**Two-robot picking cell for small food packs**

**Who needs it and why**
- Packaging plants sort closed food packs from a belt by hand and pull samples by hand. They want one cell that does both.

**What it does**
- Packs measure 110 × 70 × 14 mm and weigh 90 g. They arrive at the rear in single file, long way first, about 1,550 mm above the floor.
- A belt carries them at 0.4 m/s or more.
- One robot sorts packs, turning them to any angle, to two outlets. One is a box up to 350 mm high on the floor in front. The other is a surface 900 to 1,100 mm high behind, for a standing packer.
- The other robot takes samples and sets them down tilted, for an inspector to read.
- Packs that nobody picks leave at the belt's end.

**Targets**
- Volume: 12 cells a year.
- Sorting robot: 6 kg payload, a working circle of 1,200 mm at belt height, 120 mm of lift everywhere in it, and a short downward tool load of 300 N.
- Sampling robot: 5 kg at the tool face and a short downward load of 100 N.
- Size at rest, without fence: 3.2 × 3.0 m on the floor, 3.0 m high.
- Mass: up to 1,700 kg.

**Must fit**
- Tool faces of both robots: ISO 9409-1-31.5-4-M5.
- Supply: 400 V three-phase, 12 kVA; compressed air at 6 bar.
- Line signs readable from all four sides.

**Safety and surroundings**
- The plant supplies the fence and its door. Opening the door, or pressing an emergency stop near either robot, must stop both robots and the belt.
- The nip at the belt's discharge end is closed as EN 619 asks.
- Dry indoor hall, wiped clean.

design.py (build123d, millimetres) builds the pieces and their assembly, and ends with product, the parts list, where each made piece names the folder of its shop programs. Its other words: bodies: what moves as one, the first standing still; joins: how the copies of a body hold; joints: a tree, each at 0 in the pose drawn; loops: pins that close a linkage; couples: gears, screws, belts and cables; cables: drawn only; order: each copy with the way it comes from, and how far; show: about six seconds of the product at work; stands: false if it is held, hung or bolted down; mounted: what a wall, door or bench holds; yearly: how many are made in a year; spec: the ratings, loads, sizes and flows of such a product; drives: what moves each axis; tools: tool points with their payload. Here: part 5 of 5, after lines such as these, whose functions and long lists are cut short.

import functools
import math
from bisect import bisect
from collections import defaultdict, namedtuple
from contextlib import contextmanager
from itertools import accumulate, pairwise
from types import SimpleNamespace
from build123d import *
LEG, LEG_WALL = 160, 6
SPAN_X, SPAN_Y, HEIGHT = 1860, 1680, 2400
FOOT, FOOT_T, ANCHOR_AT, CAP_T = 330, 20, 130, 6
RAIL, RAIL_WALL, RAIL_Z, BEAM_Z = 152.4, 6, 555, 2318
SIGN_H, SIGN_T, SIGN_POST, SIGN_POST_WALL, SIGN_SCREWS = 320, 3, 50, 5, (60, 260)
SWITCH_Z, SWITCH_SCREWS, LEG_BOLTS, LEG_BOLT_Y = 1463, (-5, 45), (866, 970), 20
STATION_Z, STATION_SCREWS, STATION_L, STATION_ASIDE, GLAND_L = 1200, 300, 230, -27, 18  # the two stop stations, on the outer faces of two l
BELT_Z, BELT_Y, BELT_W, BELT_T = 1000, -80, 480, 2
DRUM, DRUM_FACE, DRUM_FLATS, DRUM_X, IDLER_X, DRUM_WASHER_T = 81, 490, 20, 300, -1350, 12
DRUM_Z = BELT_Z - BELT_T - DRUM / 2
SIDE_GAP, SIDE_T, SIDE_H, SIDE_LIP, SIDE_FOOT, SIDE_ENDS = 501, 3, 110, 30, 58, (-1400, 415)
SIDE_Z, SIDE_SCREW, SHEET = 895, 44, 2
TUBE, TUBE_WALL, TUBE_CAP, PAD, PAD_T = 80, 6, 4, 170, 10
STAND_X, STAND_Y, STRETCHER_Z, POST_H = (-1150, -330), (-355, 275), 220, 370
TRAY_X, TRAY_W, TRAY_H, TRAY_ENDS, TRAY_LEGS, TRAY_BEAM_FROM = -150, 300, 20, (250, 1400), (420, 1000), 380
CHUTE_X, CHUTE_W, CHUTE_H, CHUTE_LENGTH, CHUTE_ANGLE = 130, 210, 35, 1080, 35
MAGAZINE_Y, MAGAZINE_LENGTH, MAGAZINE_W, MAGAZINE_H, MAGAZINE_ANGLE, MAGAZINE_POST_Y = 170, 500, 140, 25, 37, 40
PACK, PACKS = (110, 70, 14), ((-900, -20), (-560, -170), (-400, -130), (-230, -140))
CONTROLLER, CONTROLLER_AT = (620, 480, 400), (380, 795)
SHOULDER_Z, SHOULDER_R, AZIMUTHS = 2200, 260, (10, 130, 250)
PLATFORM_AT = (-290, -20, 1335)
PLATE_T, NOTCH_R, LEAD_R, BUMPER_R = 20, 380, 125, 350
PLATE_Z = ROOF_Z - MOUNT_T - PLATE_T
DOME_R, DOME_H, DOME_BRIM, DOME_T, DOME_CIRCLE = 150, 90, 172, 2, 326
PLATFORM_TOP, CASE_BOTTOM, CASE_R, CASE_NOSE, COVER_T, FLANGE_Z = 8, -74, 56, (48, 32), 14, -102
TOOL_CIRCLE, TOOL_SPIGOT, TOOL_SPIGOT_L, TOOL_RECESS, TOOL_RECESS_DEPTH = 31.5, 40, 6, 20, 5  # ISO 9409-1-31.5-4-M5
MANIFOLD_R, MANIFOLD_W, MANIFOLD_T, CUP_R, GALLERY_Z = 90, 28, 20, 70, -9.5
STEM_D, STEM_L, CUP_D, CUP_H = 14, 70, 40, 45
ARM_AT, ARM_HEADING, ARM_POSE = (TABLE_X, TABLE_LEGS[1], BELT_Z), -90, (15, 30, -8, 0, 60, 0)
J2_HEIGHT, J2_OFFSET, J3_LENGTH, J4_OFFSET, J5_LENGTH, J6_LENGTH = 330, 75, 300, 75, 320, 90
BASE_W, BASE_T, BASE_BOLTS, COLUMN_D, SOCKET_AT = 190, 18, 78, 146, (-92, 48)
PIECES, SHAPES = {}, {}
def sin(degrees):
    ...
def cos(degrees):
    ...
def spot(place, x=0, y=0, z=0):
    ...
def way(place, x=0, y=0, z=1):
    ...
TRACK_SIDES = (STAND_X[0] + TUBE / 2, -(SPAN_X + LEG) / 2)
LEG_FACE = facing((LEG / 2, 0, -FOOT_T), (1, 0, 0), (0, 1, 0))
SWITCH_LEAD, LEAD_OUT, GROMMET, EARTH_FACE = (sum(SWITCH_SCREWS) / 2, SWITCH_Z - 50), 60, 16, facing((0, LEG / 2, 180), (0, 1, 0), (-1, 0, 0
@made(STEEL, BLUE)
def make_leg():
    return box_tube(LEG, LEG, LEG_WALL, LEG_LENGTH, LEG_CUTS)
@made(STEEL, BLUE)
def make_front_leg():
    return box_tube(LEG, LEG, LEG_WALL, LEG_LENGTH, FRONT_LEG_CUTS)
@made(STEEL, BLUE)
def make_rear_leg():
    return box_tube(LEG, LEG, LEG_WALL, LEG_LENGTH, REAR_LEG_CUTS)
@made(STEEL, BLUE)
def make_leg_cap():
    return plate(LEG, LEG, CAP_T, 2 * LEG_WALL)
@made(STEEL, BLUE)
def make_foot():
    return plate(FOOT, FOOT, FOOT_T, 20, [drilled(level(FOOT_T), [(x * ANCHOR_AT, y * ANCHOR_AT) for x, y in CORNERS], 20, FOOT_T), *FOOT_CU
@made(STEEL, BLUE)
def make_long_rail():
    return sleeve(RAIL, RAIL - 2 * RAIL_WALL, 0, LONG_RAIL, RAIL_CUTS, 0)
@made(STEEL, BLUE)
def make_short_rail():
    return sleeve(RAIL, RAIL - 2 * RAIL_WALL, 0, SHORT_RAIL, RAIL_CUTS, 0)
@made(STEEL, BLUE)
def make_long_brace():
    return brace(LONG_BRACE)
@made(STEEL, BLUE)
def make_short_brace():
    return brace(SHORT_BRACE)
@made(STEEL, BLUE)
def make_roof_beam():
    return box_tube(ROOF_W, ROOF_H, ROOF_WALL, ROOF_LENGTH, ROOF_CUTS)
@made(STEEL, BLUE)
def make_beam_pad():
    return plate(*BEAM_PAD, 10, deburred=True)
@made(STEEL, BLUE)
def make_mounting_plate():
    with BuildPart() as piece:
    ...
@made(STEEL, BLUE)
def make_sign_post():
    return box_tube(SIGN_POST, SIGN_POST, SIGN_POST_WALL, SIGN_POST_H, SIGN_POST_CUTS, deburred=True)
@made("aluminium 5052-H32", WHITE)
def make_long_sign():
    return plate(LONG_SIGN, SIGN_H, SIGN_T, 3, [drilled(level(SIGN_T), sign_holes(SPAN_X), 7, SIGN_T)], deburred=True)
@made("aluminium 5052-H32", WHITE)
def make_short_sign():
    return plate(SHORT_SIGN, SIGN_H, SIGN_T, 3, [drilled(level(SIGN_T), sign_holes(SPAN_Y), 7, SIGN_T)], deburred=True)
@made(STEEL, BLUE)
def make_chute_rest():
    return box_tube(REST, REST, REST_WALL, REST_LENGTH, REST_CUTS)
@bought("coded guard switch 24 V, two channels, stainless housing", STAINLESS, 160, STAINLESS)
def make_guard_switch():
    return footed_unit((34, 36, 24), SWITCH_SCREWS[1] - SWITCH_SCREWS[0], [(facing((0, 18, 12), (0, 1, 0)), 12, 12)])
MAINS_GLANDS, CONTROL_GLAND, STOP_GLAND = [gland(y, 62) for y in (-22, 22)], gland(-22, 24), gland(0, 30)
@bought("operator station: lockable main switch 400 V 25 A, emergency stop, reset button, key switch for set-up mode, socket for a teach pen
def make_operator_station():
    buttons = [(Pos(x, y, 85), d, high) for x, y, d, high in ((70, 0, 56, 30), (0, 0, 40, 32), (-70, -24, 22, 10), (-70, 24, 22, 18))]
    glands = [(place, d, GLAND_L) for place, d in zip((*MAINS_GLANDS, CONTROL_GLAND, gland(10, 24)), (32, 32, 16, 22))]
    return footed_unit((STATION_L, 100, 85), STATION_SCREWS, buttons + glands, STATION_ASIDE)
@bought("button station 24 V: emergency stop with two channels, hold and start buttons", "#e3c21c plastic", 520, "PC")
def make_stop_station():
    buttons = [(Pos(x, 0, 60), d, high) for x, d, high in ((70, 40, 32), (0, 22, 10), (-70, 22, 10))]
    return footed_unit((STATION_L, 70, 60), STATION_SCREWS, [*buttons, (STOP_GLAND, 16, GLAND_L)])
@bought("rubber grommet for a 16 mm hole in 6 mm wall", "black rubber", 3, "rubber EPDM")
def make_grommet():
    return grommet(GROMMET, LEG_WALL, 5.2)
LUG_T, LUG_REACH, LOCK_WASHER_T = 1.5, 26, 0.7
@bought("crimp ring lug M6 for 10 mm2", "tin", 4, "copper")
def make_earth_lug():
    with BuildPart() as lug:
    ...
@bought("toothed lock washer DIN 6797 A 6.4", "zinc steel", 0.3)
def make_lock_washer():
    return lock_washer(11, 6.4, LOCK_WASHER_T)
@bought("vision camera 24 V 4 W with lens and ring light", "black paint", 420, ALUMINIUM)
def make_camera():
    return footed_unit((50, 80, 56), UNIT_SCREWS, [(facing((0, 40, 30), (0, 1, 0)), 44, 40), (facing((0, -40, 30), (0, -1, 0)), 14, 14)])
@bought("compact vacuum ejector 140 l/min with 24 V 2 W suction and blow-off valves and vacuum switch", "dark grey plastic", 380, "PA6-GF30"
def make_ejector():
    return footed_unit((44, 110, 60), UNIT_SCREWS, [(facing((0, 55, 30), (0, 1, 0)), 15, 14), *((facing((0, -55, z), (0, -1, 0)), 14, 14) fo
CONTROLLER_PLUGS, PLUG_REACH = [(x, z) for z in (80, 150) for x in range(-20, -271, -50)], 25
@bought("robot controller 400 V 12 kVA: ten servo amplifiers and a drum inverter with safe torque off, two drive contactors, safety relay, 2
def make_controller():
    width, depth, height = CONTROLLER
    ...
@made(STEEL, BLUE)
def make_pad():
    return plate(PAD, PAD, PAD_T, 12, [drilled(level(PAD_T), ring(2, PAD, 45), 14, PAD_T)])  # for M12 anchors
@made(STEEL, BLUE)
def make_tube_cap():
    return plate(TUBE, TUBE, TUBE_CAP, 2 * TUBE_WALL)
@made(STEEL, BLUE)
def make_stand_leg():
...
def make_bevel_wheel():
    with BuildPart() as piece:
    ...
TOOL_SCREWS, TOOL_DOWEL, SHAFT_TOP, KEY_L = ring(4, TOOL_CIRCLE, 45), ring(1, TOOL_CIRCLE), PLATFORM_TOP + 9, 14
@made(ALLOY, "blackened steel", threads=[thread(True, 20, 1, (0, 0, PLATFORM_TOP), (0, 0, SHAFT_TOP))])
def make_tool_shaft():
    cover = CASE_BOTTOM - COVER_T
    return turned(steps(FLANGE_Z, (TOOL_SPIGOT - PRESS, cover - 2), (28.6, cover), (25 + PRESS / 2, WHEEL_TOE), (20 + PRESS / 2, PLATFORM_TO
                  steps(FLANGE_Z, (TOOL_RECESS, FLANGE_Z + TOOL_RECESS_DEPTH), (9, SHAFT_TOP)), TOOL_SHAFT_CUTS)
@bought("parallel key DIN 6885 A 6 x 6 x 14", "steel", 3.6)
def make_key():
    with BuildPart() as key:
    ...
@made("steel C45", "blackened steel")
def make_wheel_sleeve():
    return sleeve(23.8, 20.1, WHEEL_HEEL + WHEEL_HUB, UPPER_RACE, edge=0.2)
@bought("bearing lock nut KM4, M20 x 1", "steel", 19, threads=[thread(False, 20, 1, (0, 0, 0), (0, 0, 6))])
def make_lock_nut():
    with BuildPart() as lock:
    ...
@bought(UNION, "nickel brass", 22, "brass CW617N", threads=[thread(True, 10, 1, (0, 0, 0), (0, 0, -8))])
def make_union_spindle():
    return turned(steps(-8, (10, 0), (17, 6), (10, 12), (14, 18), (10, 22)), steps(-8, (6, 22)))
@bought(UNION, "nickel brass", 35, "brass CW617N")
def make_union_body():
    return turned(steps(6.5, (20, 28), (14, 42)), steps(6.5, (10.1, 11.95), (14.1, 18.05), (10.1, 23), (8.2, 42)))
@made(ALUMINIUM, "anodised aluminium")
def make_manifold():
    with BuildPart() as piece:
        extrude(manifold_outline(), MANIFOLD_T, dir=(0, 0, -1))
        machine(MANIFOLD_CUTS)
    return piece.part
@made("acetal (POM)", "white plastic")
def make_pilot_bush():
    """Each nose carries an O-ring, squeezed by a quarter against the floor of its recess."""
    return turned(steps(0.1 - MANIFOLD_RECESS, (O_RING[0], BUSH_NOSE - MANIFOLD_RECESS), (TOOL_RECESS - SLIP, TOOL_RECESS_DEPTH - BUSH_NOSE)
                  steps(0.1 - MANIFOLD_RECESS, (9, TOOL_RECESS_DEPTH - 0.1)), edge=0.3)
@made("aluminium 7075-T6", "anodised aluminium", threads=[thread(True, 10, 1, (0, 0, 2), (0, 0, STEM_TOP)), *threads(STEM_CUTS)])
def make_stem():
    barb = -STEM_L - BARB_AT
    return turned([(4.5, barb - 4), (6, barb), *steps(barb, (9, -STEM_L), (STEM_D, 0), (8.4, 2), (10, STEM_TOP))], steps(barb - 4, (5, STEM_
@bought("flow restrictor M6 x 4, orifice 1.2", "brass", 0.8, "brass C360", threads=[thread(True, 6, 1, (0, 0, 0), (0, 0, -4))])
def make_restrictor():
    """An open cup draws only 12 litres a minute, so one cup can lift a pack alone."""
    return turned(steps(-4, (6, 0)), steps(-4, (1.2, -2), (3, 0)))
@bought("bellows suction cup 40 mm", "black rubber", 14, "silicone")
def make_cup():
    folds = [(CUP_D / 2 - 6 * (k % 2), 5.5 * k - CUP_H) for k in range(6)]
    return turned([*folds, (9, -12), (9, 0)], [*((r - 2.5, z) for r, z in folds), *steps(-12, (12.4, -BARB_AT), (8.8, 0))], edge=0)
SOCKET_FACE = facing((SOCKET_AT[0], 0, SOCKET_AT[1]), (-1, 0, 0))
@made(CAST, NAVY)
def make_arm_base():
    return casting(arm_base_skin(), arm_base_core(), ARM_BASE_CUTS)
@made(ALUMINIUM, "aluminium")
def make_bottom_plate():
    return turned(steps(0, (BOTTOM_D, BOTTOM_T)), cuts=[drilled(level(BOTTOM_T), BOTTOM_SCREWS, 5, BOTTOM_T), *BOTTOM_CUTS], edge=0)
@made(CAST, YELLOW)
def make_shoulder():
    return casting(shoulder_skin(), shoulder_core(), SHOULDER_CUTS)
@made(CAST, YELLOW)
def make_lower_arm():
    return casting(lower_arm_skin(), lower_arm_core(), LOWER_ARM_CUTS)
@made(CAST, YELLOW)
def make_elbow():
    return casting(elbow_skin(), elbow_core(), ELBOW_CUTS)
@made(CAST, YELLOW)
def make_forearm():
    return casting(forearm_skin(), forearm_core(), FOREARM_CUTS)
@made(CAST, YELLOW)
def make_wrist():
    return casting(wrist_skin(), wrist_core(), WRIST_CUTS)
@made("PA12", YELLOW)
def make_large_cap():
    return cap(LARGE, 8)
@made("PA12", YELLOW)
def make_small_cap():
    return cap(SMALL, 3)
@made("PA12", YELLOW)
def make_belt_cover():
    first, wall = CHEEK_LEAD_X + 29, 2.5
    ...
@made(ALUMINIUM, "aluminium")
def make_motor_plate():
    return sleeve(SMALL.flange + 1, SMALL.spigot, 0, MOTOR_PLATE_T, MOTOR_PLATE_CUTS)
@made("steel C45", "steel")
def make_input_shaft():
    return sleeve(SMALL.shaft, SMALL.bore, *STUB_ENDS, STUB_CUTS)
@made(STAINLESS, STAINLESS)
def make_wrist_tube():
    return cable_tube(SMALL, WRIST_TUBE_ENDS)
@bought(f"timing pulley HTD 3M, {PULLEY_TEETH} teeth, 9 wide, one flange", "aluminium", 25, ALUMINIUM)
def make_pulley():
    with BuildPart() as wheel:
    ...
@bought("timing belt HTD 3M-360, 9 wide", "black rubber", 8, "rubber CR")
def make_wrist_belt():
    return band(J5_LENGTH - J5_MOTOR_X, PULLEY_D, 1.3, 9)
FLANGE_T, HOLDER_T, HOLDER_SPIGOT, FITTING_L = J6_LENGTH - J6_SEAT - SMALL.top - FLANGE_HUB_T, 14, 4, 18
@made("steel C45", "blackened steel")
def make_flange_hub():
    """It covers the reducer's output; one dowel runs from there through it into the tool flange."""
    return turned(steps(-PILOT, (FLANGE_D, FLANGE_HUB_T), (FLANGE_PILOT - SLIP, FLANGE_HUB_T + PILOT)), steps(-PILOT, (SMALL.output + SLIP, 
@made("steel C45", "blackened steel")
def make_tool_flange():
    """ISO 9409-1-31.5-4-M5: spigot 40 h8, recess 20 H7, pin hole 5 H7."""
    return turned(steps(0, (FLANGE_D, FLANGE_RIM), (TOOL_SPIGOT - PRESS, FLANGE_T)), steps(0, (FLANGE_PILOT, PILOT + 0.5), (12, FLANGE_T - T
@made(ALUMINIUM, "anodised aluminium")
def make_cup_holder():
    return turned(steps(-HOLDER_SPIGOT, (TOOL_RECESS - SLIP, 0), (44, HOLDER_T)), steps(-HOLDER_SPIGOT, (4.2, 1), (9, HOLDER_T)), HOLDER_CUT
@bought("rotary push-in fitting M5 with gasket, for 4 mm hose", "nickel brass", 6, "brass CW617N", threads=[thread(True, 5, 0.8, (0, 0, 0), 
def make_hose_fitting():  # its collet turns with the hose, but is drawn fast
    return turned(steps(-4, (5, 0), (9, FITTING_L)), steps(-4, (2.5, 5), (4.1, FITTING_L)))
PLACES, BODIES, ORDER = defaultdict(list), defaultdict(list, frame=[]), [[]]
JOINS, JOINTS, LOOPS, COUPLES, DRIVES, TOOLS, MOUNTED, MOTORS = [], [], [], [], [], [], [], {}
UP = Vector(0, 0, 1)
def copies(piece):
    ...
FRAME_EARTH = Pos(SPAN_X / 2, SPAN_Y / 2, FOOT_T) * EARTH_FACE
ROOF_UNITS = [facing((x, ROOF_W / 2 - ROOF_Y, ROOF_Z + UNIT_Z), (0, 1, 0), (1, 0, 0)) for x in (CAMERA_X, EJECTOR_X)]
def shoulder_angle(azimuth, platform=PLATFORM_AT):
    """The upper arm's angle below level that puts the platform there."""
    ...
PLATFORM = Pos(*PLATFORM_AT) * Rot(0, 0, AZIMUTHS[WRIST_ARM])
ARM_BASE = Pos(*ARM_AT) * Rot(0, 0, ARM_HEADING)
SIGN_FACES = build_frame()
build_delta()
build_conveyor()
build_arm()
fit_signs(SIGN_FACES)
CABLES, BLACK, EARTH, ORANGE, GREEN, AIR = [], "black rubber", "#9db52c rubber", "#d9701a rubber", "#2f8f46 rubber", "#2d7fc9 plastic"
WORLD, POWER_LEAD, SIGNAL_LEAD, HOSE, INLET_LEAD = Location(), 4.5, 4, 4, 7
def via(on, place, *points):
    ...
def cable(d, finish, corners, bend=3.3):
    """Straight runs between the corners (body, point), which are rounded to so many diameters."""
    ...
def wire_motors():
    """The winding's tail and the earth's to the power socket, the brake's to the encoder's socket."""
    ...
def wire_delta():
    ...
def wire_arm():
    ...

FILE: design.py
def wire_cell():
    width, depth, height = CONTROLLER
    front, (right, rear) = CONTROLLER_AT[1] - depth / 2 - PLUG_REACH, (SPAN_X / 2, SPAN_Y / 2 + LEG / 2)
    stop_station, operator_station = PLACES["Stop station"][0], PLACES["Operator station"][0] * Pos(0, STATION_ASIDE)

    def plug(k, out, *points):
        x, z = CONTROLLER_AT[0] + CONTROLLER_PLUGS[k][0], CONTROLLER_PLUGS[k][1]
        return via("frame", WORLD, (x, front, z), (x, front - out, z), *points)

    def round_controller(k, x, high, beyond, *points):
        return plug(k, 90 + 20 * k, (x, front - 90 - 20 * k, high), (x, rear + beyond, high + 20), *points)

    def to_roof(k, d, x):
        """Round the controller, up beside the rear leg, and in between beam and sign."""
        return round_controller(k, x - 75, d / 2 + 20, 40, (x, rear + d / 2, 300), (x, rear + d / 2, BEAM_Z + 43), (x, rear - 120, BEAM_Z + 160), (x, rear - 160, 2640 + 10 * k))

    def from_gland(place, drop):
        return via("frame", place, (0, 0, GLAND_L), (0, 0, drop))

    def coil(d, x, y, radius, turns, first=1):
        """Spare length, laid on the controller."""
        return via("frame", WORLD, *((CONTROLLER_AT[0] + x + radius * sin(45 * n), CONTROLLER_AT[1] + y - radius * cos(45 * n), height + d / 2 + 1 + d * (n - first + 1) / 8) for n in range(first, 8 * turns)))

    beside = right - LEG / 2 - 45
    cable(22, BLACK, [*to_roof(0, 22, beside), *via("frame", WORLD, (0, 0, 2640), (0, 0, PLATE_Z + PLATE_T + DOME_H + DOME_T + 12))])
    for k, d, finish, unit_place, (y, z) in ((1, 6, GREEN, ROOF_UNITS[0], (-54, 30)), (2, 5, BLACK, ROOF_UNITS[1], (-69, 44)), (3, 8, AIR, ROOF_UNITS[1], (-69, 16))):
        cable(d, finish, [*to_roof(k, d, beside + 9 + 8 * k), *via("frame", unit_place, (0, -190, z), (0, y, z))])
    cable(6, EARTH, via("frame", FRAME_EARTH, (right - CONTROLLER_AT[0] - width / 2, 0, 4), (LUG_REACH, 0, 4)))
    cable(20, BLACK, [*round_controller(6, beside - 90, 140, 140), *from_gland(operator_station * MAINS_GLANDS[0], 700)[::-1]])  # from the main switch
    cable(8, BLACK, [*round_controller(7, beside - 70, 140, 90), *from_gland(operator_station * CONTROL_GLAND, 600)[::-1]])
    cable(20, BLACK, [*from_gland(operator_station * MAINS_GLANDS[1], 450), *via("frame", WORLD, (right - 100, rear + 130, height + 11), (CONTROLLER_AT[0] - 80, rear + 60, height + 11)), *coil(20, -120, -30, 170, 3, 5)])  # mains lead
    leg, inside = Pos(SPAN_X / 2, -SPAN_Y / 2, FOOT_T), -RAIL / 2 - 4  # along the inner side of the right rail
    cable(5, BLACK, [*plug(4, 330, (right + inside, front - 330, RAIL_Z - RAIL), (right + inside, front - 330, RAIL_Z)),
                     *via("frame", leg, (inside, LEG / 2 + 25, RAIL_Z - FOOT_T), (inside, LEG / 2 + 25, LEAD_OUT + 60), (-LEG / 2 - 40, 50, LEAD_OUT), (-LEG / 2 - 40, 0, LEAD_OUT), (0, 0, LEAD_OUT)),
                     *via("frame", leg * LEG_FACE, (*SWITCH_LEAD, -50), (*SWITCH_LEAD, 17), (SWITCH_LEAD[0], SWITCH_Z - 30, 12))], 3.1)
    gland = BELT_Y + SIDE_GAP / 2 + SIDE_T + DRUM_WASHER_T
    cable(6, BLACK, plug(8, 60, (DRUM_X, gland + 90, 500), (DRUM_X, gland + 90, DRUM_Z), (DRUM_X, gland - 30, DRUM_Z)))
    outside = -right - RAIL / 2 - 4  # along the outer side of the left rail
    cable(6, BLACK, [*plug(5, 100, (0, front - 40, 3), (-100, front, 3), (outside, front, 3), (outside, front, RAIL_Z), (outside - 5, 100 - SPAN_Y / 2, RAIL_Z)), *from_gland(stop_station * STOP_GLAND, 400)[::-1]])
    post, inlet, arch = (STAND_X[0] + 20, STAND_Y[1] + TUBE / 2 + 14), ARM_BASE * SOCKET_FACE, SIDE_Z + POST_H + 95
    cable(18, BLACK, [*plug(11, 80, (60, front - 70, 9), (-30, front + 30, 9), (post[0], front + 30, 9), (*post, 200), (*post, arch), (post[0] - 310, post[1] + 160, arch), (post[0] - 320, post[1] + 180, BELT_Z + SOCKET_AT[1])),
                      *via("frame", inlet, (0, 0, 110), (0, 0, 12))])  # the arch leans back, clear of the lower arm wherever that serves the belt
    for k, d, finish, radius, turns in ((9, 10, "#d8c53a plastic", 130, 2), (10, 14, "#1c4f86 plastic", 105, 4)):  # network cable and air hose
        start = plug(k, 70)
        cable(d, finish, [*start, ("frame", start[1][1] + UP * (height + d / 2 + 1 - start[1][1].Z)), *coil(d, 175, -90, radius, turns)])


wire_motors()
wire_delta()
wire_arm()
wire_cell()

PICK_Z = BELT_Z + PACK[2] + CUP_H + STEM_L + MANIFOLD_T - FLANGE_Z
SAMPLE, MAGAZINE_DROP = Pos(sum(TRACK_SIDES) / 2, -20, BELT_Z + PACK[2]), PLACES["Magazine"][0] * Pos(MAGAZINE_LENGTH - 70, 0, SHEET + PACK[2])


def arm_angles(place, rise, roll, twist):
    """J1 to J6 that hold the cup so far above the place and square to it."""
    x, y, z = spot(ARM_BASE.inverse() * place, 0, 0, rise + J6_LENGTH + HOLDER_T + STEM_L + CUP_H)
    out, up, fore = math.hypot(x, y) - J2_OFFSET, z - J2_HEIGHT, math.hypot(J5_LENGTH, J4_OFFSET)
    reach, corner = math.hypot(out, up), lambda a, b, c: math.degrees(math.acos((a * a + b * b - c * c) / (2 * a * b)))
    j2 = math.degrees(math.atan2(out, up)) - corner(J3_LENGTH, reach, fore)
    j3 = 90 - corner(J3_LENGTH, fore, reach) + math.degrees(math.atan2(J4_OFFSET, J5_LENGTH))
    return math.degrees(math.atan2(y, x)), j2, j3, roll, 90 - way(place).get_angle(UP) - j2 - j3, twist


def pose(platform, turn, arm, drum):
    shoulders = {f"A{k + 1}": round(shoulder_angle(a, platform) - shoulder_angle(a), 1) for k, a in enumerate(AZIMUTHS)}
    return {"move": {**shoulders, "A4": turn, **{f"J{k + 1}": round(angle - ARM_POSE[k], 1) for k, angle in enumerate(arm)}, "drum": drum}, "seconds": 1}


SHOW = [pose(tuple(Vector(*PACKS[2], PICK_Z) - way(PLATFORM, 0, CUP_R, 0)), -180, arm_angles(SAMPLE, 130, 0, -90), 120),
        pose((-200, 0, PICK_Z + 100), -360, arm_angles(SAMPLE, 0, 0, -90), 240),
        pose((TRAY_X, TRAY_LEGS[0], PICK_Z + 20), 180, arm_angles(SAMPLE, 300, -80, 90), 360),
        pose((0, 100, PICK_Z + 100), 400, arm_angles(MAGAZINE_DROP, 130, 0, 180), 480),
        pose((CHUTE_X, -360, PICK_Z + 20), 180, arm_angles(MAGAZINE_DROP, 0, 0, 180), 600),
        pose(PLATFORM_AT, 0, ARM_POSE, 720)]

if __name__ == "__main__":
    assembly = Compound(children=[
        *copies("Foot"),  # Foot
        *copies("Leg"),  # Leg
        *copies("Leg cap"),  # Leg cap
        *copies("Sign post"),  # Sign post
        *copies("Front leg"),  # Front leg
        *copies("Rear leg"),  # Rear leg
        *copies("Long rail"),  # Long rail
        *copies("Long brace"),  # Long brace
        *copies("Short rail"),  # Short rail
        *copies("Short brace"),  # Short brace
        *copies("Roof beam"),  # Roof beam
        *copies("Mounting plate"),  # Mounting plate
        *copies("Beam pad"),  # Beam pad
        *copies("Chute rest"),  # Chute rest
        *copies("Bolt M16x40"),  # Bolt M16x40
        *copies("Guard switch"),  # Guard switch
        *copies("Button screw M5x12"),  # Button screw M5x12
        *copies("Button screw M10x16"),  # Button screw M10x16
        *copies("Earth lug"),  # Earth lug
        *copies("Lock washer"),  # Lock washer
        *copies("Cap screw M6x10"),  # Cap screw M6x10
        *copies("Stop station"),  # Stop station
        *copies("Cap screw M5x12"),  # Cap screw M5x12
        *copies("Operator station"),  # Operator station
        *copies("Grommet"),  # Grommet
        *copies("Camera"),  # Camera
        *copies("Ejector"),  # Ejector
        *copies("Base plate"),  # Base plate
        *copies("Plate grommet"),  # Plate grommet
        *copies("Dowel 8x30"),  # Dowel 8x30
        *copies("Bumper"),  # Bumper
        *copies("Drive housing"),  # Drive housing
        *copies("Mounting ring"),  # Mounting ring
        *copies("Gearbox"),  # Gearbox
        *copies("Gearbox output"),  # Gearbox output
        *copies("Gearbox input"),  # Gearbox input
        *copies("Cap screw M5x20"),  # Cap screw M5x20
        *copies("Shoulder seal"),  # Shoulder seal
        *copies("Motor adapter"),  # Motor adapter
        *copies("Cap screw M6x30"),  # Cap screw M6x30
        *copies("Servo"),  # Servo
        *copies("Servo rotor"),  # Servo rotor
        *copies("Cap screw M8x30"),  # Cap screw M8x30
        *copies("Plug M16x12"),  # Plug M16x12
        *copies("Cap screw M8x25"),  # Cap screw M8x25
        *copies("Dowel 6x12"),  # Dowel 6x12
        *copies("Upper arm"),  # Upper arm
        *copies("Diamond pin"),  # Diamond pin
        *copies("Cap screw M6x25"),  # Cap screw M6x25
        *copies("Cable eye"),  # Cable eye
        *copies("Cap screw M10x40"),  # Cap screw M10x40
        *copies("Board spacer"),  # Board spacer
        *copies("Junction board"),  # Junction board
        *copies("Cap screw M3x14"),  # Cap screw M3x14
        *copies("Hatch cover"),  # Hatch cover
        *copies("Top cover"),  # Top cover
        *copies("Receptacle"),  # Receptacle
        *copies("Receptacle nut"),  # Receptacle nut
        *copies("Rod"),  # Rod
        *copies("Collar"),  # Collar
        *copies("Rod end"),  # Rod end
        *copies("Ball liner"),  # Ball liner
        *copies("Ball stud"),  # Ball stud
        *copies("Ball lid"),  # Ball lid
        *copies("Plug M3x5"),  # Plug M3x5
        *copies("Hose clip"),  # Hose clip
        *copies("Platform"),  # Platform
        *copies("Pinion inner ring"),  # Pinion inner ring
        *copies("Pinion outer ring"),  # Pinion outer ring
        *copies("Bevel pinion"),  # Bevel pinion
        *copies("Yoke"),  # Yoke
        *copies("Cross"),  # Cross
        *copies("Dowel 4x28"),  # Dowel 4x28
        *copies("Bevel wheel"),  # Bevel wheel
        *copies("Tool shaft"),  # Tool shaft
        *copies("Bearing 6805 inner ring"),  # Bearing 6805 inner ring
        *copies("Bearing 6805 outer ring"),  # Bearing 6805 outer ring
        *copies("Gear cover"),  # Gear cover
        *copies("Case seal"),  # Case seal
        *copies("Key"),  # Key
        *copies("Dowel 4x20"),  # Dowel 4x20
        *copies("Cap screw M4x20"),  # Cap screw M4x20
        *copies("Plug M6x6"),  # Plug M6x6
        *copies("Wheel sleeve"),  # Wheel sleeve
        *copies("Bearing 6804 inner ring"),  # Bearing 6804 inner ring
        *copies("Bearing 6804 outer ring"),  # Bearing 6804 outer ring
        *copies("Lock nut"),  # Lock nut
        *copies("Union spindle"),  # Union spindle
        *copies("Union body"),  # Union body
        *copies("Drive tube"),  # Drive tube
        *copies("Shaft foot"),  # Shaft foot
        *copies("Shaft head"),  # Shaft head
        *copies("Spline shaft"),  # Spline shaft
        *copies("Spline nut"),  # Spline nut
        *copies("Cap screw M4x14"),  # Cap screw M4x14
        *copies("Small can"),  # Small can
        *copies("Small stator"),  # Small stator
        *copies("Small shaft"),  # Small shaft
        *copies("Small rotor"),  # Small rotor
        *copies("Small shield"),  # Small shield
        *copies("Small wave washer"),  # Small wave washer
        *copies("Small lead sleeve"),  # Small lead sleeve
        *copies("Small brake"),  # Small brake
        *copies("Small brake disc"),  # Small brake disc
        *copies("Small encoder"),  # Small encoder
        *copies("Small encoder ring"),  # Small encoder ring
        *copies("Plug M2x4"),  # Plug M2x4
        *copies("Power socket"),  # Power socket
        *copies("Cap screw M3x8"),  # Cap screw M3x8
        *copies("Motor lug"),  # Motor lug
        *copies("Small lock washer"),  # Small lock washer
        *copies("Cap screw M3x6"),  # Cap screw M3x6
        *copies("Wrist gearbox"),  # Wrist gearbox
        *copies("Wrist sun"),  # Wrist sun
        *copies("Wrist carrier"),  # Wrist carrier
        *copies("Stud M3x75"),  # Stud M3x75
        *copies("Motor spacer"),  # Motor spacer
        *copies("Motor hanger"),  # Motor hanger
        *copies("Cap screw M3x12"),  # Cap screw M3x12
        *copies("Dowel 8x40"),  # Dowel 8x40
        *copies("Bridge plate"),  # Bridge plate
        *copies("Bridge bush"),  # Bridge bush
        *copies("Bridge spacer"),  # Bridge spacer
        *copies("Button screw M4x12"),  # Button screw M4x12
        *copies("Cap screw M16x40"),  # Cap screw M16x40
        *copies("Pilot bush"),  # Pilot bush
        *copies("O-ring 15x2"),  # O-ring 15x2
        *copies("Dowel 5x8"),  # Dowel 5x8
        *copies("Manifold"),  # Manifold
        *copies("Plug M10x8"),  # Plug M10x8
        *copies("Cap screw M5x25"),  # Cap screw M5x25
        *copies("Cup"),  # Cup
        *copies("Stem"),  # Stem
        *copies("Restrictor"),  # Restrictor
        *copies("Pad"),  # Pad
        *copies("Stand leg"),  # Stand leg
        *copies("Cross tube"),  # Cross tube
        *copies("Tube cap"),  # Tube cap
        *copies("Cross stretcher"),  # Cross stretcher
        *copies("Long stretcher"),  # Long stretcher
        *copies("Post"),  # Post
        *copies("Table leg"),  # Table leg
        *copies("Table beam"),  # Table beam
        *copies("Table strut"),  # Table strut
        *copies("Table top"),  # Table top
        *copies("Magazine post"),  # Magazine post
        *copies("Dowel 8x20"),  # Dowel 8x20
        *copies("Magazine"),  # Magazine
        *copies("Tray beam"),  # Tray beam
        *copies("Tray"),  # Tray
        *copies("Tray guard"),  # Tray guard
        *copies("Button screw M6x12"),  # Button screw M6x12
        *copies("Bed"),  # Bed
        *copies("Front side"),  # Front side
        *copies("Take up block"),  # Take up block
        *copies("Rear side"),  # Rear side
        *copies("Drum shell"),  # Drum shell
        *copies("Drum stator"),  # Drum stator
        *copies("Drum washer"),  # Drum washer
        *copies("Drum gland"),  # Drum gland
        *copies("Cap screw M10x30"),  # Cap screw M10x30
        *copies("Idler shell"),  # Idler shell
        *copies("Idler shaft"),  # Idler shaft
        *copies("Conveyor belt"),  # Conveyor belt
        *copies("Bolt M8x70"),  # Bolt M8x70
        *copies("Nut M8"),  # Nut M8
        *copies("Cap screw M6x12"),  # Cap screw M6x12
        *copies("End slide"),  # End slide
        *copies("Cap screw M8x16"),  # Cap screw M8x16
        *copies("Chute"),  # Chute
        *copies("Nut M6"),  # Nut M6
        *copies("Button screw M4x10"),  # Button screw M4x10
        *copies("Feed track"),  # Feed track
        *copies("Pack"),  # Pack
        *copies("Controller"),  # Controller
        *copies("Arm base"),  # Arm base
        *copies("Large can"),  # Large can
        *copies("Large stator"),  # Large stator
        *copies("Bearing 6806 inner ring"),  # Bearing 6806 inner ring
        *copies("Bearing 6806 outer ring"),  # Bearing 6806 outer ring
        *copies("Large shaft"),  # Large shaft
        *copies("Large rotor"),  # Large rotor
        *copies("Large shield"),  # Large shield
        *copies("Large wave washer"),  # Large wave washer
        *copies("Large lead sleeve"),  # Large lead sleeve
        *copies("Large brake"),  # Large brake
        *copies("Large brake disc"),  # Large brake disc
        *copies("Large encoder"),  # Large encoder
        *copies("Large encoder ring"),  # Large encoder ring
        *copies("Large reducer"),  # Large reducer
        *copies("Large reducer output"),  # Large reducer output
        *copies("Large wave generator"),  # Large wave generator
        *copies("Cap screw M4x85"),  # Cap screw M4x85
        *copies("Large tube"),  # Large tube
        *copies("Large bush"),  # Large bush
        *copies("Large lip seal"),  # Large lip seal
        *copies("Bottom plate"),  # Bottom plate
        *copies("Shoulder"),  # Shoulder
        *copies("Cap screw M6x20"),  # Cap screw M6x20
        *copies("Lower arm"),  # Lower arm
        *copies("Elbow"),  # Elbow
        *copies("Small reducer"),  # Small reducer
        *copies("Small reducer output"),  # Small reducer output
        *copies("Small wave generator"),  # Small wave generator

        *copies("Cap screw M3x65"),  # Cap screw M3x65
        *copies("Small tube"),  # Small tube
        *copies("Small bush"),  # Small bush
        *copies("Small lip seal"),  # Small lip seal
        *copies("Dowel 4x12"),  # Dowel 4x12
        *copies("Forearm"),  # Forearm
        *copies("Cap screw M5x16"),  # Cap screw M5x16
        *copies("Input shaft"),  # Input shaft
        *copies("Wrist tube"),  # Wrist tube
        *copies("Motor plate"),  # Motor plate
        *copies("Small cap"),  # Small cap
        *copies("Button screw M3x8"),  # Button screw M3x8
        *copies("Pulley"),  # Pulley
        *copies("Wrist belt"),  # Wrist belt
        *copies("Belt cover"),  # Belt cover
        *copies("Cap screw M4x12"),  # Cap screw M4x12
        *copies("Wrist"),  # Wrist
        *copies("Dowel 4x18"),  # Dowel 4x18
        *copies("Flange hub"),  # Flange hub
        *copies("Tool flange"),  # Tool flange
        *copies("Cup holder"),  # Cup holder
        *copies("Hose fitting"),  # Hose fitting
        *copies("Large cap"),  # Large cap
        *copies("Long sign"),  # Long sign
        *copies("Short sign"),  # Short sign
    ])

product = {
    "name": "Two-robot picking cell",
    "yearly": 12,
    "pieces": {name: PIECES[name] for name in PLACES},
    "bodies": BODIES,
    "joins": JOINS,
    "joints": JOINTS,
    "loops": LOOPS,
    "couples": COUPLES,
    "drives": DRIVES,
    "tools": TOOLS,
    "cables": CABLES,
    "order": ORDER[0],
    "show": SHOW,
    "stands": False,
    "mounted": MOUNTED,
    "spec": {"grams": 1500000,  # an estimate: frame 900 kg, conveyor and stands 300, controller 100, delta 170, arm 30
             "size": [None, None, HEIGHT + SIGN_H], "volts": 400, "watts": 12000,  # 12 kVA at the mains
             "mates": [["Tool shaft-1", f"PCD {TOOL_CIRCLE}"], ["Tool flange-1", f"PCD {TOOL_CIRCLE}"]],  # ISO 9409-1-31.5-4-M5
             "flows": [{"of": "air", "bar": 0.8, "in": spot(PLACES["Cup"][0], 0, 0, -CUP_H / 2), "out": spot(PLATFORM, 0, 0, SHAFT_TOP + 30), "bore": 1.2}],  # below the atmosphere
             "loads": [{"on": "Manifold-1", "newtons": 300, "way": [0, 0, -1]}, {"on": "Tool flange-1", "newtons": 100, "way": [0, 0, -1]}]},
}
